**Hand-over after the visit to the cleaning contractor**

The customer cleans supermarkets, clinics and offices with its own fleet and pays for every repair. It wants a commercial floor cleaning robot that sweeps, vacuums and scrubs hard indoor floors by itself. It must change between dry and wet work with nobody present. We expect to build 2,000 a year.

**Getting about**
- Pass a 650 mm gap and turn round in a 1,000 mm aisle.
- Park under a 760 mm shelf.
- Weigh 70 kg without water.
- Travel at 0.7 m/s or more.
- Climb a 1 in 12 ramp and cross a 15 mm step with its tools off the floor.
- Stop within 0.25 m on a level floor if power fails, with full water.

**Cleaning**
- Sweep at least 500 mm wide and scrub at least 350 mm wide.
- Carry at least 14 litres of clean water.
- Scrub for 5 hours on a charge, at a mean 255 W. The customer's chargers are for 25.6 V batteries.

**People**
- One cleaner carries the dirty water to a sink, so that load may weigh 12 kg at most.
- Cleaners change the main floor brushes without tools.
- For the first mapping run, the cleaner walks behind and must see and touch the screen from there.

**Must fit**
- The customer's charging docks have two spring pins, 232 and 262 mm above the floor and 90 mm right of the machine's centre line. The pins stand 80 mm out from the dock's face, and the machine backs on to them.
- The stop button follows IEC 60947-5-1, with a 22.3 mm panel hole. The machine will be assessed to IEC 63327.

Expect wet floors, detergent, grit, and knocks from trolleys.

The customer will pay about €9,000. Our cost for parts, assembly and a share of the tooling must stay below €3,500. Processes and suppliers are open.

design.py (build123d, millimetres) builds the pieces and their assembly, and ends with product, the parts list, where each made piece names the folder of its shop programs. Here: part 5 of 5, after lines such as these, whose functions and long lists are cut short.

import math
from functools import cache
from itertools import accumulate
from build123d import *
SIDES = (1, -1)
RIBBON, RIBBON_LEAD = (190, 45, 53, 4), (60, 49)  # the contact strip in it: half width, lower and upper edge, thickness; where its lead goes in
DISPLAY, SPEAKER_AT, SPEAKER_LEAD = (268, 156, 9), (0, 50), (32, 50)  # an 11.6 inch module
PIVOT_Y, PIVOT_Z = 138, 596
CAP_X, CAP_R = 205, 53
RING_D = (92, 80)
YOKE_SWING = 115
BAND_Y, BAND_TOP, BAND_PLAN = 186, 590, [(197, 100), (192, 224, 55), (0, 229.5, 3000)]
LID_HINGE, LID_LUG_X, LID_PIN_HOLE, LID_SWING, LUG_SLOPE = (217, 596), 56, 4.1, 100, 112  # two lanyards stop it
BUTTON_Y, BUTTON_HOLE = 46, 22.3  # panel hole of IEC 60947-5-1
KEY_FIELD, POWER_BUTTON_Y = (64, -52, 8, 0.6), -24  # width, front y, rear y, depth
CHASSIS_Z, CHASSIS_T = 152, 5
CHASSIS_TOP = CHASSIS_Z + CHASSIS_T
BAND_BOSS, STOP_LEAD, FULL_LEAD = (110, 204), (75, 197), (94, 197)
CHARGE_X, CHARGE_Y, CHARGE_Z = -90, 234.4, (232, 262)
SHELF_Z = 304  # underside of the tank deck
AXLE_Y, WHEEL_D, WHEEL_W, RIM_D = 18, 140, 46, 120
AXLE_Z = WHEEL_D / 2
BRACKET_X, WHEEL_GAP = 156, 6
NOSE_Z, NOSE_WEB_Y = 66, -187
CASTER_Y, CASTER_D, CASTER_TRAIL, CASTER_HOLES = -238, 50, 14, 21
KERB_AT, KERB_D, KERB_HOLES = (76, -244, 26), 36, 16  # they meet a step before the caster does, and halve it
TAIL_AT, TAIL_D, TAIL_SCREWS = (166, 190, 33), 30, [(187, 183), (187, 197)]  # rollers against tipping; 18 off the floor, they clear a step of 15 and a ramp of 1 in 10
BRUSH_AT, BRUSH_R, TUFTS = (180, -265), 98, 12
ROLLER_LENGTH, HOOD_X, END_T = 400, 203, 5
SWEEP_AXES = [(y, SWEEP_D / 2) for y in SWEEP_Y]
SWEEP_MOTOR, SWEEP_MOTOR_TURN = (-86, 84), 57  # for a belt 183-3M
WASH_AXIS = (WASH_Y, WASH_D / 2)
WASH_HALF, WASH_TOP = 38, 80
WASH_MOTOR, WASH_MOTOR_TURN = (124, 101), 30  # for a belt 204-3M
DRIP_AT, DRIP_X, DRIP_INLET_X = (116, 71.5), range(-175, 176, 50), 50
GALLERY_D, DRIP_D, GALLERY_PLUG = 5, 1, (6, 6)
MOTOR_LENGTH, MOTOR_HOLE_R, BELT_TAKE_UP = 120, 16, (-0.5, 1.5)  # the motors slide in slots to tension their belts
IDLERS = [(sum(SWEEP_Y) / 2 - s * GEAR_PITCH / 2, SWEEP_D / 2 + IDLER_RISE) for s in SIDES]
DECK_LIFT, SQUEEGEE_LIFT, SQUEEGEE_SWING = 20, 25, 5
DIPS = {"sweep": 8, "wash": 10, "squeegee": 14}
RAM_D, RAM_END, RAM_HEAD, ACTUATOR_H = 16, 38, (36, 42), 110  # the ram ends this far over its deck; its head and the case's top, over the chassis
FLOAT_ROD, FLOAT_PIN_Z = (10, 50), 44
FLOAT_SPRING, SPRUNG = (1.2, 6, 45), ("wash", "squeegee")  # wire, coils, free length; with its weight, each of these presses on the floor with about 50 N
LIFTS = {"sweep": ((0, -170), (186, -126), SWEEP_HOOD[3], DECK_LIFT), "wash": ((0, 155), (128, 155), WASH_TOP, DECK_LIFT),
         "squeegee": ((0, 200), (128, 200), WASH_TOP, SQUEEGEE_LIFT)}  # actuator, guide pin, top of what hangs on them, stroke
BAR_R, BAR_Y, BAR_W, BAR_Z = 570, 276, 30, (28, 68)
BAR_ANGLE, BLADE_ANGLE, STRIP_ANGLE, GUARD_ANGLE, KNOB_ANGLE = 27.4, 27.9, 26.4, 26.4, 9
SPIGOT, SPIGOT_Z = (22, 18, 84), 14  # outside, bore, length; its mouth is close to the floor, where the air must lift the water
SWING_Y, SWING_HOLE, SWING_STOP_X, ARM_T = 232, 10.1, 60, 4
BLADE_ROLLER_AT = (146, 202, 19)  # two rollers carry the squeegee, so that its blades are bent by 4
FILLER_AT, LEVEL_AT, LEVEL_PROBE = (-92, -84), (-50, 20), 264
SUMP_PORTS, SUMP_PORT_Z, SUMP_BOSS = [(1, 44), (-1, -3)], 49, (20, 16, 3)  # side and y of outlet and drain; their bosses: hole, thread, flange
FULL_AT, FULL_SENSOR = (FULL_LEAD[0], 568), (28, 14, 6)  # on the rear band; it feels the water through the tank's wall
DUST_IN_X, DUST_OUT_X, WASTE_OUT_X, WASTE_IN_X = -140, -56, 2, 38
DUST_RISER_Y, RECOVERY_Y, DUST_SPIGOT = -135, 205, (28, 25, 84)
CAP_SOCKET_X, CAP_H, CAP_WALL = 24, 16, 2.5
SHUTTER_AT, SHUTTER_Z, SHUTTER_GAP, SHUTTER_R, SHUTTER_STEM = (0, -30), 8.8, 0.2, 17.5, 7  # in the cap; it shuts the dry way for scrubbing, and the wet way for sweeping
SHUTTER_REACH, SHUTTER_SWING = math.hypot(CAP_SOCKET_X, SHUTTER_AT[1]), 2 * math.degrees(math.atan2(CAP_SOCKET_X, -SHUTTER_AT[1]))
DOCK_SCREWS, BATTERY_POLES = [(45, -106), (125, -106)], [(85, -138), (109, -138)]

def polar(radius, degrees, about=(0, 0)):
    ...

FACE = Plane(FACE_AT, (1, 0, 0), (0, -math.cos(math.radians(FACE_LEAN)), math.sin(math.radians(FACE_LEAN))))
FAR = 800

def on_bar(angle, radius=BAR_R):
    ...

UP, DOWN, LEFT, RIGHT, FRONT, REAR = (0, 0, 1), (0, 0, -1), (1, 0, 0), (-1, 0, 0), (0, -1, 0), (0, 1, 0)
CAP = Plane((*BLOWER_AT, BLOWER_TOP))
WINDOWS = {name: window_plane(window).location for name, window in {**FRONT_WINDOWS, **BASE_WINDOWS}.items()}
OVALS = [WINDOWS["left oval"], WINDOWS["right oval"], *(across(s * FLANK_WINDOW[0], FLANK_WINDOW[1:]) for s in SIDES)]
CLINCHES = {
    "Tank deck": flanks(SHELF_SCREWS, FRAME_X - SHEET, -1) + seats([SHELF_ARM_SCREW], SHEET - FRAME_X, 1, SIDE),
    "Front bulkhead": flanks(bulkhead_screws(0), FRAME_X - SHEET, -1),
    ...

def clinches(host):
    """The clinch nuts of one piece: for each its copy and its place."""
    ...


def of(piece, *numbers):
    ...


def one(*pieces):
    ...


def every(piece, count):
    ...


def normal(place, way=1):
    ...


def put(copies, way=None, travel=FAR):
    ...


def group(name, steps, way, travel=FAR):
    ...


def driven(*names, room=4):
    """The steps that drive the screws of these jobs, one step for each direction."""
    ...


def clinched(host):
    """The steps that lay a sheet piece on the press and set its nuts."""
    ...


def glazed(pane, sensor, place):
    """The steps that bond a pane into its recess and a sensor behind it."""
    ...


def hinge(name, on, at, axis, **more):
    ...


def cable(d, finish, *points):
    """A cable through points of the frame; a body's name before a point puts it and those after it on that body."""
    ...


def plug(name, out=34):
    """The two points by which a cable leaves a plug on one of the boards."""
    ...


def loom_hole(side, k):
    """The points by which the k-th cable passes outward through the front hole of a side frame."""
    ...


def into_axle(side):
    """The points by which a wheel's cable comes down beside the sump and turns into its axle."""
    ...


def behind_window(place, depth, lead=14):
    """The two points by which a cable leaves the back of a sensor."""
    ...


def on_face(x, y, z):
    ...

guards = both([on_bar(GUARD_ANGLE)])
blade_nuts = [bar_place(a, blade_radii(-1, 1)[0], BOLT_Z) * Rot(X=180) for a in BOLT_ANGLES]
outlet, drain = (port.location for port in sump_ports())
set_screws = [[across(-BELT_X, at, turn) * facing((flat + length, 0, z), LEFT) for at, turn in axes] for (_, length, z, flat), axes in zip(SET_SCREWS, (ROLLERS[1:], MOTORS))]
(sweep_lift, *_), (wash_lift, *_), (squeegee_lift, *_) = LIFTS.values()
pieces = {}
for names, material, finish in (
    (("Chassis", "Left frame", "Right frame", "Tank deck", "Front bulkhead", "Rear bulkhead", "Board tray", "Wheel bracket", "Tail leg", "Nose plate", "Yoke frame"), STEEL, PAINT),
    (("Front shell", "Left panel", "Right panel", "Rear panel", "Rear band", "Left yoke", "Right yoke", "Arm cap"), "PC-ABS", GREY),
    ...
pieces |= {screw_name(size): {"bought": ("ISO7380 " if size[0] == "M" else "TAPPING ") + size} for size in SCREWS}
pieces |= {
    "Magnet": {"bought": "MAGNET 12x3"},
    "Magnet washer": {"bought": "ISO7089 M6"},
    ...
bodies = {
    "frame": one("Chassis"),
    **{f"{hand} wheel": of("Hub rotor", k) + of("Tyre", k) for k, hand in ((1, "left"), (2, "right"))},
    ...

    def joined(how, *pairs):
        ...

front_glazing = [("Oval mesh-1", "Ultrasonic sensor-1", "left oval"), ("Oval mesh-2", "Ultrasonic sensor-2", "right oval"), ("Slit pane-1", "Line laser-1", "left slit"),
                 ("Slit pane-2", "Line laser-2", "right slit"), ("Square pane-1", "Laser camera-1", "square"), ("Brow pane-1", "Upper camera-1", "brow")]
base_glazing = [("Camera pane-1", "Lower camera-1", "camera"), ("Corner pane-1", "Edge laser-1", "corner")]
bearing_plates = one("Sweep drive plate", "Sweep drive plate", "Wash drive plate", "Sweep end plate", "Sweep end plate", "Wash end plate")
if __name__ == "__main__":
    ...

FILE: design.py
    joins = joined(
        "glue",
        ([copy for window in front_glazing for copy in window[:2]], "Front shell-1"),
        ([copy for window in base_glazing for copy in window[:2]] + one("Bumper", "Ribbon switch", "Slot roof") + every("Magnet washer", 2), "Base shell-1"),
        (["Oval mesh-3", "Ultrasonic sensor-3"], "Left panel-1"), (["Oval mesh-4", "Ultrasonic sensor-4"], "Right panel-1"),
        (one("Door grip", "Door pull") + every("Magnet", 2), "Side door-1"), (every("Charge contact", 2), "Rear panel-1"),
        (every("Arm pad", 2), "Top deck-1"), (every("Tank pad", 2), "Chassis-1"), (one("Button surround"), "Lid-1"),
        # Glass, panes, sensors and light rings sit on adhesive tape, and hoses and the blower's cap in sealant; neither is drawn
        (one("Face rim", "Display"), "Face glass-1"), (one("Speaker"), "Yoke frame-1"),
        (one("LED ring", "Arm cap"), "Left yoke-1"), (["LED ring-2", "Arm cap-2"], "Right yoke-1"), (["Light ring-1"], "LED ring-1"), (["Light ring-2"], "LED ring-2"),
        (["Cover grip-1"], "Wash cover-1"), (["Cover grip-2"], "Belt cover-1"),
        (one("Waste gasket"), "Waste cover-1"), (one("Dust gasket"), "Dust cover-1"), (one("Blower", "Relief valve", "Suction hose", "Filter hose"), "Blower cap-1"),
        (every("End seal", 2), "Squeegee bar-1"), (one("Full sensor"), "Rear band-1"), (one("Blower", "Exhaust hose"), "Exhaust elbow-1"), (one("Exhaust hose"), "Chassis-1"),
        (every("Port ring", 3) + one("Suction hose", "Filter hose", "Dust hose"), "Front bulkhead-1"), (["Port ring-4", "Port ring-5", "Recovery pipe-1"], "Rear bulkhead-1"),
    ) + joined(
        "press",
        (every("Standoff", 8), "Board tray-1"), (every("Blower stud", 3), "Tank deck-1"),
        *(([copy for copy, _ in clinches(host)], f"{host}-1") for host in CLINCHES),
        (every("Bar plug", 2), "Squeegee bar-1"), (one("Filler cap"), "Filler funnel-1"), (one("Filler funnel"), "Filler pipe-1"), (one("Hose cuff"), "Recovery pipe-1"),
        (one("Filler grommet", "Probe grommet"), "Clean tank-1"), (one("Filler pipe"), "Filler grommet-1"), (one("Level probe"), "Probe grommet-1"),
        *((of("Dowel pin", k), f"Float rod-{k}") for k in (1, 2, 3)), (of("Dowel pin", 4, 5), "Wash hood-1"), *((of("Idler outer ring", k), f"Idler gear-{k}") for k in (1, 2)),
        (of("Peg grommet", 1, 2), "Left frame-1"), (of("Peg grommet", 3, 4), "Right frame-1"), (of("Peg grommet", 1, 2), "Left panel-1"), (of("Peg grommet", 3, 4), "Right panel-1"),
        *((of("Bearing outer ring", k + 1), plate) for k, plate in enumerate(bearing_plates)),
        (one("Bearing inner ring", "Roller gear"), "Drive stub-1"), (["Bearing inner ring-2", "Roller gear-2"], "Drive stub-2"), (["Bearing inner ring-3"], "Drive stub-3"),
        # Cable bushes snap in by their fingers and tank grommets by their lips, and the battery's contacts are moulded into their socket
        (every("Cable bush 20", 4), "Chassis-1"), (of("Cable bush 20", 5, 7), "Left frame-1"), (of("Cable bush 20", 6), "Right frame-1"), (every("Cable bush 12", 2), "Nose plate-1"),
        (of("Cable bush 12", 3, 5), "Rear bulkhead-1"), (of("Cable bush 12", 4), "Yoke frame-1"), (every("Battery contact", 2), "Battery dock-1"),
    ) + joined(
        "weld", (one("Dust spigot"), "Sweep hood-1"), (one("Hose spigot"), "Squeegee bar-1"),
        (one("Float valve", "Inlet elbow"), "Waste tank-1"), (one("Bag spigot"), "Dust box-1"),  # PP to PP, by hot gas
        (every("Sump boss", 2), "Clean tank-1"),
    ) + joined(
        "crimp", (every("Rivet nut M6", 2) + every("Rivet nut M5", 2), "Squeegee bar-1"),  # the bulge that setting raises is not drawn
    ) + joined(
        "magnet", (["Magnet-1"], "Magnet washer-1"), (["Magnet-2"], "Magnet washer-2"),
    ) + joined(
        "rests",
        *((one("Clean tank"), pad) for pad in every("Tank pad", 2)), (one("Waste tank", "Dust box"), "Tank deck-1"), (one("Battery"), "Battery dock-1"),
        (one("Waste gasket"), "Waste tank-1"), (one("Dust gasket", "Filter", "Dust bag"), "Dust box-1"), (one("Debris bin"), "Sweep hood-1"),
    )

    def bearing(k):
        return of("Bearing outer ring", k) + of("Bearing inner ring", k)

    def motor(k):
        return of("Motor case", k) + of("Motor rotor", k)

    def pulleys(k):
        return [put(of("Roller pulley", k) + of("Motor pulley", k), RIGHT), *(put(of(name, k), normal(places[k - 1]), 22) for name, places in zip(("Set screw M4", "Set screw M3"), set_screws))]

    order = [
        put(one("Chassis")), *(put(of("Guide housing", k) + of("Guide bush", k), UP) for k in range(1, 7)), put(every("Guide nut", 6), DOWN),
        put(every("Cable bush 20", 4), UP), put(every("Tank pad", 2), UP), put(one("Lidar"), UP), *driven("lidar"),
        put(one("Battery dock"), UP), *driven("dock"), put(every("Battery contact", 2), UP),
        *(step for k, way, back in ((1, LEFT, RIGHT), (2, RIGHT, LEFT)) for step in group(f"wheel {k}", [
            put(of("Wheel bracket", k)), put(of("Hub stator", k) + of("Wheel brake", k) + of("Hub rotor", k) + of("Tyre", k), way), put(of("Axle nut", k), back)], DOWN)),
        *driven("brackets"),
        *(step for k, way in ((1, RIGHT), (2, LEFT)) for step in group(f"tail {k}", [put(of("Tail leg", k)), put(of("Tail roller", k), way), put(of("Tail screw", k), way)], DOWN)),
        *driven("tail legs"), put(every("Cable clamp", 4), DOWN), *driven("cable clamps"),
        *group("nose", [
            put(one("Nose plate")), put(every("Cable bush 12", 2), UP, 20), put(one("Caster plate", "Caster fork", "Caster wheels"), DOWN), *(put(of("Kerb fork", k) + of("Kerb wheel", k), DOWN) for k in (1, 2)),
            *(put(of("Brush motor", k) + of("Brush shaft", k), DOWN) for k in (1, 2)), *driven("caster", "brush motors")], DOWN),
        *driven("nose plate"),
        *(step for k, name in enumerate(LIFTS, 1) for step in group(f"{name} actuator", [
            put(one(f"{name.title()} actuator", f"{name.title()} ram")), put(of("Float rod", k), DOWN), put(of("Dowel pin", k), LEFT)], UP)),
        *driven("actuators"),
        *group("base", [
            put(one("Base shell")), *(step for pane, sensor, name in base_glazing for step in glazed(pane, sensor, WINDOWS[name])), put(one("Ribbon switch"), FRONT),
            put(one("Bumper"), FRONT), put(every("Magnet washer", 2), LEFT)], UP),
        *driven("base shell"), put(one("Slot roof"), UP),
        *group("clean tank", [
            put(one("Clean tank")), put(one("Filler grommet", "Probe grommet"), UP), put(of("Sump boss", 1), normal(outlet)), put(of("Sump boss", 2), normal(drain)),
            put(one("Level probe"), UP)], UP),
        *({"put": one(name), "path": [list(normal(place, out)), [normal(place, out)[0], 0, -FAR]]} for name, place, out in (("Strainer", outlet, 14.5), ("Drain valve", drain, 8.5))),
        put(one("Exhaust hose"), UP),
        *group("left frame", clinched("Left frame"), UP), *group("right frame", clinched("Right frame"), UP), *driven("frames"),
        *group("tank deck", [*clinched("Tank deck"), put(every("Blower stud", 3), DOWN)], UP), *driven("tank deck"),
        put(of("Cable bush 20", 5), LEFT), put(of("Cable bush 20", 6), RIGHT), put(of("Cable bush 20", 7), RIGHT, 30),
        put(of("Peg grommet", 1, 2), LEFT), put(of("Peg grommet", 3, 4), RIGHT),
        *group("front bulkhead", [*clinched("Front bulkhead"), put(every("Port ring", 3), REAR)], UP), *driven("front bulkhead"),
        *group("rear bulkhead", [
            *clinched("Rear bulkhead"), put(of("Cable bush 12", 3, 5), UP), put(one("Rear band"), UP), *driven("band"), put(one("Full sensor"), FRONT),
            put(one("Water pump", "Water valve", "Dosing pump", "Detergent bottle", "Recovery pipe"), REAR),
            *driven("rear units"), put(of("Port ring", 4, 5), FRONT), put(one("Hose cuff"), DOWN)], UP),
        *driven("rear bulkhead"),
        *group("boards", [*clinched("Board tray"), put(every("Standoff", 8), FRONT), put(one("Power board", "Cleaning board"), FRONT), *driven("boards")], UP), *driven("tray", "tray tab"),
        put(one("Computer"), LEFT), put(one("Wheel driver"), RIGHT), *driven("side units"),
        *group("blower", [put(one("Blower")), put(one("Exhaust elbow"), FRONT)], UP), put(of("Lock nut", 7, 8, 9), UP, 20),
        {"group": "suction", "steps": [
            put(one("Blower cap")), put(one("Shutter motor", "Shutter shaft"), UP), *driven("shutter motor"), put(one("Shutter"), DOWN), put(one("Shutter washer"), DOWN), *driven("shutter"),
            put(one("Relief valve"), UP), put(one("Suction hose", "Filter hose"), UP)]},
        {"put": ["@suction"], "path": [[0, 0, 0.1], [0, 0, FAR]]},
        {"put": one("Dust hose"), "path": [[0, -4, 0], [0, 0, FAR]]},
        # The boards are wired from the open front, which is then closed
        *group("front", [put(one("Front shell")), *(step for pane, sensor, name in front_glazing for step in glazed(pane, sensor, WINDOWS[name]))], FRONT), *driven("front shell"),
        *group("left panel", [put(one("Left panel")), *glazed("Oval mesh-3", "Ultrasonic sensor-3", OVALS[2])], LEFT),
        *group("right panel", [put(one("Right panel")), *glazed("Oval mesh-4", "Ultrasonic sensor-4", OVALS[3])], RIGHT), *driven("side panels"),
        *group("rear panel", [put(one("Rear panel")), put(every("Charge contact", 2), REAR)], REAR), *driven("rear panel", room=40),
        put(one("Top deck"), UP), *driven("top deck"), put(every("Arm pad", 2), UP), put(one("Filler pipe"), UP), put(one("Filler funnel"), UP), put(one("Filler cap"), UP),
        put(every("Short guide pin", 2), DOWN),
        *group("sweep deck", [
            put(one("Sweep hood")), put(one("Dust spigot"), UP), put(every("End stud", 3), LEFT),
            *group("sweep drive", [
                put(one("Sweep drive plate")), put(bearing(1), LEFT), put(bearing(2), LEFT), put(every("Drive stub", 2), LEFT), put(motor(1), LEFT), *driven("sweep motor"),
                put(every("Roller gear", 2), RIGHT), put(every("Idler spacer", 2), RIGHT),
                *(step for k in (1, 2) for step in group(f"idler {k}", [put(of("Idler gear", k)), put(of("Idler outer ring", k) + of("Idler inner ring", k), RIGHT)], RIGHT)),
                put(every("Idler screw", 2), RIGHT),
                *pulleys(1), {"put": one("Sweep belt"), "in_place": "wound"}], RIGHT),
            *driven("sweep drive plate"), put(one("Gear cover"), RIGHT), *driven("gear cover")], DOWN),
        *driven("sweep lift"), put(every("Sweeping roller", 2), LEFT),
        *group("sweep end", [put(one("Sweep end plate")), put(bearing(4), RIGHT), put(bearing(5), RIGHT)], LEFT), put(every("Thumb nut", 3), LEFT), put(one("Debris bin"), LEFT),
        put(of("Long guide pin", 1, 2) + of("Float spring", 1), DOWN),
        *group("wash deck", [
            put(one("Wash hood")), put(one("Drip barb"), UP), put(of("Gallery plug", 1), LEFT), put(of("Gallery plug", 2), RIGHT),
            put(of("Dowel pin", 4, 5), LEFT), put(one("Cover lug"), UP), *driven("cover lug"),
            *group("wash drive", [
                put(one("Wash drive plate")), put(bearing(3), LEFT), put(of("Drive stub", 3), LEFT), put(motor(2), LEFT), *driven("wash motor"),
                *pulleys(2), {"put": one("Wash belt"), "in_place": "wound"}], RIGHT),
            put(one("Belt cover"), RIGHT), *driven("belt cover"), put(of("Cover grip", 2), RIGHT)], DOWN),
        *driven("wash lift"), put(one("Wash roller"), LEFT),
        *group("wash cap", [put(one("Wash end plate")), put(bearing(6), RIGHT), put(one("Wash cover"), LEFT), *driven("wash cover"), put(one("Cover grip"), LEFT)], LEFT),
        put(one("Cover lever"), LEFT), put(of("Long guide pin", 3, 4) + of("Float spring", 2), DOWN),
        *group("carriage", [
            put(one("Squeegee carriage")), put(one("Thrust washer"), DOWN), put(one("Squeegee arm"), DOWN), put(every("Swing screw", 2), DOWN), put(every("Jam nut", 2), UP),
            *(put(of(piece, k), way, 20) for k, way in ((1, RIGHT), (2, LEFT)) for piece in ("Blade roller", "Blade roller screw"))], DOWN),
        *driven("squeegee lift"),
        *group("squeegee", [
            put(one("Squeegee bar")), put(one("Hose spigot"), UP), put(every("Rivet nut M6", 2) + every("Rivet nut M5", 2), UP), put(every("End seal", 2), DOWN),
            *(put(of("Bar plug", k), (*polar(1, 90 - s * (90 + BAR_ANGLE)), 0), 40) for k, s in ((1, 1), (2, -1))),
            put(one("Front blade"), FRONT), put(one("Front strip"), FRONT), put(one("Rear blade"), REAR), put(one("Rear strip"), REAR), *driven("blades"),
            *(put(of("Lock nut", k + 1), normal(place), 20) for k, place in enumerate(blade_nuts)),
            put(every("Guard roller", 2), UP), put(every("Guard screw", 2), UP)], REAR),
        put(every("Knob", 2), UP),
        *group("yoke", [
            put(one("Yoke frame")), put(["Speaker-1", "Cable bush 12-4"], normal(FACE.location, -1), 30), put(one("Face rim"), normal(FACE.location)), *driven("rim"),
            *group("screen", [put(one("Face glass")), put(one("Display"), normal(FACE.location, -1))], normal(FACE.location)),
            put(one("Left hinge shaft", "Left hinge hub"), LEFT), put(one("Right hinge shaft", "Right hinge hub"), RIGHT), *driven("hinge hubs"),
            put(one("Left yoke"), LEFT), put(one("Right yoke"), RIGHT), *driven("arms"),
            *(put(of(piece, k), way) for piece in ("LED ring", "Light ring", "Arm cap") for k, way in ((1, LEFT), (2, RIGHT)))], UP),
        *driven("hinge shafts"), put(of("Lanyard post", 1), RIGHT, 12), put(of("Lanyard post", 2), LEFT, 12),
        *group("waste tank", [
            put(one("Waste tank")), {"put": one("Float valve"), "path": [[0, 4, 0], [0, 0, 100]]}, put(one("Inlet elbow"), FRONT, 20), put(one("Carry bar"), UP), *driven("carry bar"),
            *group("waste cover", [put(one("Waste cover")), put(one("Waste gasket"), DOWN)], UP)], UP),
        *group("dust box", [
            put(one("Dust box")), put(one("Bag spigot"), REAR, 20), put(one("Filter"), UP), {"put": one("Dust bag"), "in_place": "opened"},
            *group("dust cover", [put(one("Dust cover")), put(one("Dust gasket"), DOWN)], UP)], UP),
        put(one("Battery"), UP),
        *group("lid", [
            put(one("Lid")), put(one("Button surround"), UP), put(one("Stop button", "Power button"), UP), put(every("Button nut", 2), DOWN),
            *(step for k, way, back in ((1, LEFT, RIGHT), (2, RIGHT, LEFT)) for step in (put(of("Lanyard post", k + 2), back, 12), put(of("Post nut", k), way, 12)))], UP),
        put(of("Lid pin", 1), LEFT), put(of("Lid pin", 2), RIGHT), put(every("Lid clip", 2), UP, 20), {"put": one("Left lanyard", "Right lanyard"), "in_place": "tied"},
        put(every("Brush hub", 2), DOWN), put(every("Bristles", 2), DOWN), *driven("left brush", "right brush"),
        *group("door", [put(one("Side door")), put(every("Magnet", 2), RIGHT), put(one("Door grip", "Door pull"), LEFT)], LEFT),
    ]

    # Rails: the battery gives 25.6 V (60 A fuse) to the power board, and reports by CAN through its dock. The rear contacts charge it, even when it is flat,
    #   at 25 A through a 30 A fuse and an ideal diode, which keeps them dead off the dock.
    #   Wheel rail, 30 A fuse and a 35 A relay: the wheel driver (2 x 15 A peak, 2 x 6 A rated; both hub motors with their Hall sensors and encoders).
    #   Cleaning rail, 30 A fuse and a 35 A relay, 26 A: the cleaning board, with fuses of 15 A for the blower (12 A), 15 A for the roller motors (2 x 5 A) and 2 A for pumps and
    #   both valves (1 A), and bridges limited to 1.4 A for brush motors, three actuators and the shutter. It reads the level probe, the full sensor and the brush motors' Hall sensors.
    #   Brake rail, 2 A fuse: both wheel brakes (2 x 0.4 A, through the wheel driver's plugs and the motor cables), and the precharge of the two rails above.
    #   Stop button: one contact carries the coils of both relays; the other the driver's safe torque off and the brakes' release. The computer reads the button and both rails back,
    #   and arms them again only after a reset on the screen. Without power the brakes are on: 12 N m stop 86 kg from 0.8 m/s in 0.2 m, and a ramp of 1 in 12 asks 4.9.
    #   The bumper's ribbon switch goes to the driver's quick stop, and to the computer.
    #   Logic rail, 12 V 5 A (51 W with the relays), from the power board's converter, which the power button switches and which cuts out at 21 V: the computer, which feeds lidar,
    #   display, light rings and speaker, gives 5 V to cameras, lasers and ultrasonic sensors, and talks to both drivers by CAN.
    # Where hoses slide over their barbs and spigots, the cuffs and clips are not drawn
    RED, WIRE, TUBE = "red rubber", "black rubber", "clear"
    ovals, slits = [behind_window(place, 14, 10) for place in OVALS], [behind_window(WINDOWS[name], 14, 8) for name in ("left slit", "right slit")]
    square = behind_window(WINDOWS["square"], 14, 12)
    cables = [
        # Supply
        *(cable(5, colour, (x, y - 4, 163), (x, -158, 163), (x + 4, -170, 180), (100 + dx, -178, 206), (93 + dx, -206, 224), (83 + dx, -194, 235), (83 + dx, -176, 235))
          for (x, y), dx, colour in zip(BATTERY_POLES, (-3.6, 3.6), (WIRE, RED))),
        cable(3, WIRE, (124, -150, 162), (124, -160, 164), (122, -168, 182), (120, -174, 208), *plug("data", 30)[::-1]),
        *(cable(4, colour, (CHARGE_X, 225.4, z), (-106, 219, z + 6), (-160, 212, 270 + 8 * k), (-182, 176, 306 + 8 * k), (-182, 100, 318 + 6 * k), (-182, -100, 318 + 6 * k), (-183, -140, 372),
                *loom_hole(-1, 4 + k)[::-1], (-138, -208, 350 + 6 * k), (-128, -238, 296), (-70, -246, 254 + 6 * k), (-20, -244, 246 + 6 * k), (24 + 7 * k, -214, 238), (43.4 + 7.2 * k, -192, 235),
                (43.4 + 7.2 * k, -176, 235)) for k, (z, colour) in enumerate(zip(CHARGE_Z, (WIRE, RED)))),
        cable(7, WIRE, *plug("wheels"), (10, -216, 334), (-24, -220, 338), (-66, -220, 344), (-122, -204, 378), *loom_hole(-1, 0), (-182, -110, 410), (-181, -45, 420)),
        cable(4, WIRE, *plug("brakes"), (50, -218, 344), (-24, -219, 348), (-66, -219, 354), (-122, -206, 388), *loom_hole(-1, 3), (-187, -110, 414), (-187, -45, 426)),
        cable(7, WIRE, *plug("cleaning"), (72, -212, 353), *plug("supply")[::-1]),
        cable(6, WIRE, *plug("computer"), (138, -204, 372), *loom_hole(1, 0), (182, -110, 405), (181, -45, 410)),
        cable(4, WIRE, *plug("stop"), (148, -206, 356), *loom_hole(1, 1), (178, -130, 470), (178, -40, 490), (178, 150, 492), (177, 190, 524), (160, 208, 540), (110, 192, 538), (*STOP_LEAD, 548),
              (*STOP_LEAD, BAND_TOP), "lid", (66, 184, 607), (30, 156, 624), (0, 90, 624), (0, BUTTON_Y + 10, 625)),
        cable(3, WIRE, "lid", (0, BUTTON_Y - 10, 628), (0, 14, 632), (0, POWER_BUTTON_Y + 9, 644)),
        cable(3, WIRE, (RIBBON_LEAD[0], -295, RIBBON_LEAD[1]), (RIBBON_LEAD[0], -288, RIBBON_LEAD[1]), (60, -281, 60), (58, -274, 90), (52, -256, 128), (43, -247, 146), (42, -246, 160), (44, -215, 163),
              (56, -182, 174), (58, -179, 206), (104, -222, 226), *plug("bumper")[::-1]),
        # Bus and drives
        cable(3.5, WIRE, *plug("bus"), (140, -202, 440), *loom_hole(1, 2), (180, -110, 425), (181, -45, 425)),
        cable(3.5, WIRE, *plug("bus", 40), (40, -232, 468), (-60, -232, 462), (-130, -204, 424), *loom_hole(-1, 2), (-180, -110, 430), (-181, -45, 440)),
        cable(6, WIRE, (-180, -45, 395), (-183, -68, 375), (-182.5, -74, 200), (-182.5, -74, 150), (-168, -56, 140), (-140, -36, 128), *into_axle(-1)),
        cable(6, WIRE, (-188, -45, 402), (-191, -72, 380), (-189.2, -73, 200), (-189.2, -73, 164), (-189.2, -73, 150), (-172, -68, 142), (-120, -53, 145), (-75, -53, 147.4), (-45, -53, 147.4),
              (45, -53, 147.4), (75, -53, 147.4), (112, -50, 141), (128, -30, 130), *into_axle(1)),
        cable(6, WIRE, *plug("blower"), (20, -202, 360), (-4, -186, 347), (-19, -174, 345)),
        cable(3.5, WIRE, *plug("shutter"), (40, -216, 500), (-30, -208, 522), (-58, -196, 518), (-62, -195, 503)),
        cable(6, WIRE, *plug("rollers"), (104, -216, 300), (80, -208, 226), (72, -178, 208), (71.5, -171, 186), (71.5, -170, 150), (60, -150, 141),
              "sweep float", (0, -92, 112), (-50, -86, 86), (MOTOR_LENGTH - HOOD_X, *SWEEP_MOTOR)),
        cable(6, WIRE, *plug("rollers", 40), (110, -224, 300), (88, -212, 224), (79, -177, 207), (78.5, -171, 186), (78.5, -170, 150), (100, -140, 142), (136, -100, 146), (140, -76, 147.4), (140, -58, 147.4), (140, -36, 139),
              (140, 62, 140), (140, 92, 147.4), (140, 106, 147.4), (132, 122, 146), (108, 128, 141),
              "wash float", (0, 126, 118), (-50, 124, 103), (MOTOR_LENGTH - HOOD_X, *WASH_MOTOR)),

        *(cable(3.5, WIRE, *plug("brushes", 30 + 4 * s), (14, -206, 356), (12, -206, 290), *way, (s * 138, -188, 136), (s * 136, -226, 105), (s * 110, -240, 78), (s * 110, -240, 64), (s * 102, -222, 53),
                (s * 108, -208, 53), (s * 119, -214, 53))
          for s, way in ((1, [(44, -214, 222), (72, -188, 212), (75, -177.5, 185), (75, -177.5, 150), (100, -180, 139)]),
                         (-1, [(0, -222, 240), (-50, -214, 222), (-94, -184, 212), (-100, -171, 185), (-100, -171, 150), (-116, -178, 138)]))),
        cable(3.5, WIRE, *plug("sweep lift"), (10, -196, 420), (6, -180, 320), (*sweep_lift, 284), (*sweep_lift, CHASSIS_TOP + ACTUATOR_H)),
        cable(4, WIRE, *plug("rear lifts"), (124, -208, 450), *loom_hole(1, 3), (183, -130, 462), (183, -40, 484), (183, 160, 484), (172, 210, 440), (150, 214, 335), (110, 198, 316), (72, 190, 308),
              (54, 185, 301), (34, 184, 298), (12, 174, 293), (0, 157, 282), (*wash_lift, CHASSIS_TOP + ACTUATOR_H)),
        cable(3.5, WIRE, (0, 169, 245), (0, 178, 252), (0, 186, 245)),
        cable(5, WIRE, *plug("pumps"), *loom_hole(1, 5), (178, -100, 384), (178, -56, 352), (178, 160, 346), (171, 208, 366), (150, 208, 388), (135, 203, 390)),
        cable(3.5, WIRE, (109, 203, 390), (99, 203, 390)),
        cable(3.5, WIRE, (65, 203, 390), (58, 222, 380), (38, 226, 372), (-40, 215, 362), (-85, 203, 360)),
        cable(3, WIRE, (-85, 203, 335), (-78, 198, 312), (-73, 186, 301.5), (-70, 172, 301), (-60, 110, 301), (LEVEL_AT[0], LEVEL_AT[1] + 8, 301)),
        cable(3, WIRE, (FULL_AT[0], BAND_Y, FULL_AT[1]), (FULL_AT[0], BAND_Y + 5, FULL_AT[1]), (*FULL_LEAD, 560), (*FULL_LEAD, 548), (128, 200, 500), (142, 203, 430), (135, 203, 400)),
        cable(3, WIRE, *plug("drain"), (90, -226, 456), (-60, -236, 454), (-132, -208, 416), *loom_hole(-1, 1), (-178, -110, 380), (-180, -74, 330), (-186, -67, 200), (-186, -67, 150), (-166, -50, 134),
              (-140, -40, 110), (-134, -30, 60), (-134, -15, SUMP_PORT_Z)),
        # Sensors and face
        cable(3.5, WIRE, (0, -212, 163), (20, -198, 163), (42, -184, 174), (44, -182, 208), (90, -230, 250), (134, -216, 340), *loom_hole(1, 4), (186, -110, 392), (187, -45, 395)),
        cable(3.5, WIRE, (20, -252, 142), (32, -247, 148), (36, -244, 161), (38, -215, 163), (50, -182, 174), (52, -180, 208), (96, -236, 250), (138, -222, 335), *loom_hole(1, 6), (187, -110, 440), (187, -45, 445)),
        cable(3.5, WIRE, *behind_window(WINDOWS["brow"], 18), (80, -226, 476), (144, -202, 434), *loom_hole(1, 2.6), (176, -110, 450), (176, -45, 455)),
        cable(3, WIRE, (188, -45, 382), (190, -100, 320), *ovals[2][::-1]),
        *(cable(3, WIRE, *ovals[2 + k], (s * 186, -180, 275), (s * 170, -226, 274), *ovals[k][::-1]) for k, s in enumerate(SIDES)),
        *(cable(3, WIRE, *ovals[k], *slits[k][::-1]) for k in (0, 1)),
        *(cable(3, WIRE, *slits[k], (s * 70, -232, 232), *square[::-1]) for k, s in enumerate(SIDES)),
        cable(3, WIRE, *behind_window(WINDOWS["corner"], 14, 4), (-172, -226, 150), (-166, -224, 162), (-136, -196, 163), (-116, -170, 178), (-114, -172, 212), (-124, -214, 228), *slits[1][::-1]),
        cable(4, WIRE, (181, 70, 475), (180, 84, 515), (174, 98, 533), (165, 100, 536), (162.6, 102, 546), (164, 106, 578), (164, 114, 591), (164, 127, PIVOT_Z), (166.5, 135.5, PIVOT_Z),
              (175, PIVOT_Y + 1, PIVOT_Z), "yoke",
              (190, PIVOT_Y, PIVOT_Z), (196, 126, 604), (188, 90, 616), (181, -140, 618), on_face(181, 10, -40), on_face(168, 20, -20), on_face(110, -10, -17), on_face(50, -20, -17)),
        *(cable(2.5, WIRE, "yoke", on_face(s * 50, -35, -17), on_face(s * 120, -25, -17), on_face(s * 170, 12, -20), on_face(s * 181, 2, -40), (s * 182, -140, 610), (s * 186, 70, 608), (s * 194, 95, 597),
                (s * (CAP_X - 2), PIVOT_Y - sum(RING_D) / 4, PIVOT_Z)) for s in SIDES),
        cable(2.5, WIRE, "yoke", on_face(32, 0, -17), on_face(32, 38, -18), on_face(*SPEAKER_LEAD, -30), on_face(28, 50, -42), on_face(11, 50, -43)),
        # Water, detergent and the recovery hose
        cable(6, TUBE, (129, SUMP_PORTS[0][1] + 22, SUMP_PORT_Z), (131, 80, 58), (136, 84, 90), (138, 90, 122), (148, 138, 141), (149, 196, 139), (149, 210, 156), (146, 204, 200), (138, 208, 280), (100, 214, 318),
              (82, 203, 332), (82, 203, 345)),
        cable(6, TUBE, (82, 203, 435), (84, 203, 452), (104, 203, 462), (121, 203, 444), (122, 203, 415)),
        cable(6, TUBE, (122, 203, 365), (126, 203, 325), (136, 196, 280), (153, 201, 190), (155, 205, 150), (146, 182, 136), (110, 174, 132), "wash float", (56, 120, 118), (DRIP_INLET_X, DRIP_AT[0], WASH_TOP + 12)),
        cable(4, TUBE, (-100, 203, 410), (-100, 203, 385)),
        cable(4, TUBE, (-100, 203, 325), (-92, 212, 314), (-40, 224, 326), (38, 226, 345), (60, 218, 352), (68, 208, 355)),
        cable(26, "#55585e plastic", "squeegee swing", (*on_bar(0), SPIGOT_Z + SPIGOT[2]), (*on_bar(0), SPIGOT_Z + SPIGOT[2] + 12), "frame", (16, 256, 150), (22, 229, 186), (30, 213, 218), (36, 206, 260), (WASTE_IN_X, RECOVERY_Y, SHELF_Z + 10)),
    ]

    def raised(*names):
        return {joint: at for name in names for joint, at in ((f"{name} lift", LIFTS[name][3]), (f"{name} float", 0))}

    def lowered(*names):
        return {joint: at for name in names for joint, at in ((f"{name} lift", -DIPS[name]), (f"{name} float", DIPS[name]))}

    product = {
        "name": "commercial floor cleaning robot",
        "yearly": 2000,
        "pieces": pieces,
        "bodies": bodies,
        "joins": joins,
        # The side door is no joint: it comes off its magnets by hand, as tubs, bin and battery lift or slide out
        "joints": [
            *(hinge(f"{hand} wheel", "frame", (s * (BRACKET_X + WHEEL_GAP + WHEEL_W / 2), AXLE_Y, AXLE_Z), LEFT) for hand, s in (("left", 1), ("right", -1))),
            hinge("caster swivel", "frame", (0, CASTER_Y, NOSE_Z - 9), UP),
            hinge("caster wheels", "caster swivel", (0, CASTER_Y - CASTER_TRAIL, CASTER_D / 2), LEFT),
            *(hinge(f"{hand} kerb roller", "frame", (s * KERB_AT[0], *KERB_AT[1:]), LEFT) for hand, s in (("left", 1), ("right", -1))),
            *(hinge(f"{hand} tail roller", "frame", (s * (TAIL_AT[0] - 4), *TAIL_AT[1:]), LEFT) for hand, s in (("left", 1), ("right", -1))),
            *(hinge(f"{hand} brush", "frame", (s * BRUSH_AT[0], BRUSH_AT[1], NOSE_Z - 18), (0, 0, -s)) for hand, s in (("left", 1), ("right", -1))),
            *({"name": f"{name} lift", "type": "slide", "on": "frame", "moves": f"{name} lift", "at": [*actuator, CHASSIS_Z], "axis": list(UP), "range": [-DIPS[name], stroke]}
              for name, (actuator, _, _, stroke) in LIFTS.items()),
            *({"name": f"{name} float", "type": "slide", "on": f"{name} lift", "moves": f"{name} float", "at": [*actuator, deck + FLOAT_PIN_Z], "axis": list(UP), "range": [0, stroke],
               **({} if name in SPRUNG else {"holds_by": "load"})}
              for name, (actuator, _, deck, stroke) in LIFTS.items()),
            hinge("shutter", "frame", CAP.from_local_coords((*SHUTTER_AT, CAP_H)), DOWN, range=[0, round(SHUTTER_SWING, 1)]),
            *(hinge(f"{hand} blade roller", "squeegee float", (s * (BLADE_ROLLER_AT[0] - 4), *BLADE_ROLLER_AT[1:]), LEFT) for hand, s in (("left", 1), ("right", -1))),
            *(hinge(name, "sweep float", (-HOOD_X, *at), LEFT) for name, at in
              (("front roller", SWEEP_AXES[0]), ("rear roller", SWEEP_AXES[1]), ("front idler", IDLERS[0]), ("rear idler", IDLERS[1]), ("sweep motor", SWEEP_MOTOR))),
            hinge("wash roller", "wash float", (-HOOD_X, *WASH_AXIS), LEFT),
            hinge("wash motor", "wash float", (-HOOD_X, *WASH_MOTOR), LEFT),
            hinge("squeegee swing", "squeegee float", (0, SWING_Y, BAR_Z[1] + 2), UP, range=[-SQUEEGEE_SWING, SQUEEGEE_SWING]),  # all that the wash deck leaves room for
            *(hinge(f"{hand} guard", "squeegee swing", (*at, BAR_Z[1] + 4), UP) for hand, at in zip(("left", "right"), guards)),
            hinge("yoke", "frame", (0, PIVOT_Y, PIVOT_Z), RIGHT, range=[0, YOKE_SWING], holds_by=one("Left hinge shaft", "Left hinge hub")),
            hinge("lid", "frame", (0, *LID_HINGE), RIGHT, range=[0, LID_SWING], holds_by="hand"),
        ],
        "stops": [
            *({"joint": f"{name} lift", "at": at, "between": one(f"{name.title()} ram", f"{name.title()} actuator")} for name, lift in LIFTS.items() for at in (-DIPS[name], lift[3])),
            *({"joint": f"{name} float", "at": at, "between": [f"Dowel pin-{k}", f"{name.title()} ram-1"]} for k, (name, lift) in enumerate(LIFTS.items(), 1) for at in (0, lift[3])),
            *({"joint": "shutter", "at": at, "between": one("Shutter", "Blower cap")} for at in (0, round(SHUTTER_SWING, 1))),
            *({"joint": "squeegee swing", "at": s * SQUEEGEE_SWING, "between": ["Squeegee arm-1", "Swing screw-2"]} for s in SIDES),
            *({"joint": "yoke", "at": at, "between": one("Left hinge hub", "Left hinge shaft")} for at in (0, YOKE_SWING)),
            {"joint": "lid", "at": 0, "between": one("Lid", "Top deck")},
        ],
        "springs": [{"copy": f"Float spring-{k}", "from": [f"{name} float", [*LIFTS[name][0], WASH_TOP]], "to": [f"{name} lift", [*LIFTS[name][0], WASH_TOP + RAM_END]]} for k, name in enumerate(SPRUNG, 1)],
        "slings": [[f"{hand} lanyard-1", "frame", "lid"] for hand in ("Left", "Right")],
        "couples": [
            {"follows": "sweep motor", "drive": "rear roller", "between": ["Motor pulley-1", "Roller pulley-1"], "belt": "Sweep belt-1"},
            {"follows": "rear idler", "drive": "rear roller", "ratio": -1, "between": ["Idler gear-2", "Roller gear-2"]},
            {"follows": "front idler", "drive": "rear idler", "ratio": -1, "between": ["Idler gear-1", "Idler gear-2"]},
            {"follows": "front roller", "drive": "front idler", "ratio": -1, "between": ["Roller gear-1", "Idler gear-1"]},
            {"follows": "wash motor", "drive": "wash roller", "between": ["Motor pulley-2", "Roller pulley-2"], "belt": "Wash belt-1"},
        ],
        "drives": [
            *({"joint": f"{hand} wheel", "by": of("Hub stator", k) + of("Hub rotor", k), "rated": 4.5, "peak": 13, "speed": 655, "brake": True} for k, hand in ((1, "left"), (2, "right"))),
            *({"joint": f"{hand} brush", "by": of("Brush motor", k) + of("Brush shaft", k), "rated": 0.5, "peak": 1.2, "speed": 900} for k, hand in ((1, "left"), (2, "right"))),
            {"joint": "rear roller", "by": motor(1), "rated": 1.1, "peak": 2.4, "speed": 5400},
            {"joint": "wash roller", "by": motor(2), "rated": 1.1, "peak": 2.4, "speed": 3600},
            {"joint": "shutter", "by": one("Shutter motor", "Shutter shaft"), "rated": 0.3, "peak": 0.6, "speed": 60},
            *({"joint": f"{name} lift", "by": one(f"{name.title()} actuator", f"{name.title()} ram"), "rated": 200, "peak": 300, "speed": 10, "brake": True} for name in LIFTS),
        ],
        "rolls": {"along": list(FRONT), "wheels": [["left wheel", "Tyre-1"], ["right wheel", "Tyre-2"], ["caster wheels", "Caster wheels-1"]]},
        "cables": cables,
        "order": order,
        "show": [
            {"move": {**lowered("sweep"), **raised("wash", "squeegee"), "shutter": round(SHUTTER_SWING, 1)}, "seconds": 1},
            {"move": {"roll": 250, "left brush": 540, "right brush": 540, "rear roller": -1080}, "seconds": 2.2, "steady": True},
            {"move": {**raised("sweep"), **lowered("wash", "squeegee"), "shutter": 0}, "seconds": 1},
            {"move": {"roll": 500, "left brush": 1080, "right brush": 1080, "wash roller": 1080, "squeegee swing": 4}, "seconds": 2.2, "steady": True},
            {"move": {**raised(*LIFTS), "squeegee swing": 0}, "seconds": 1},
            {"move": {"lid": 80}, "seconds": 1},
            {"move": {"lid": 0}, "seconds": 1},
            {"move": {"yoke": YOKE_SWING}, "seconds": 1.2},
            {"move": {"yoke": 0, **{joint: 0 for joint in raised(*LIFTS)}}, "seconds": 1.2},
        ],
        "carries": [{"on": one("Clean tank"), "newtons": 160}, {"on": one("Waste tank"), "newtons": 120}],
        "spec": {"size": [560, None, 690], "grams": 70000, "volts": 25.6, "watts": 255, "run_hours": 5,
                 "flows": [{"of": "water", "bar": 0.05, "in": [DRIP_INLET_X, DRIP_AT[0], WASH_TOP + 10], "out": [DRIP_X[4], DRIP_AT[0], DRIP_AT[1] - 5], "bore": DRIP_D * 0.8}]},
    }
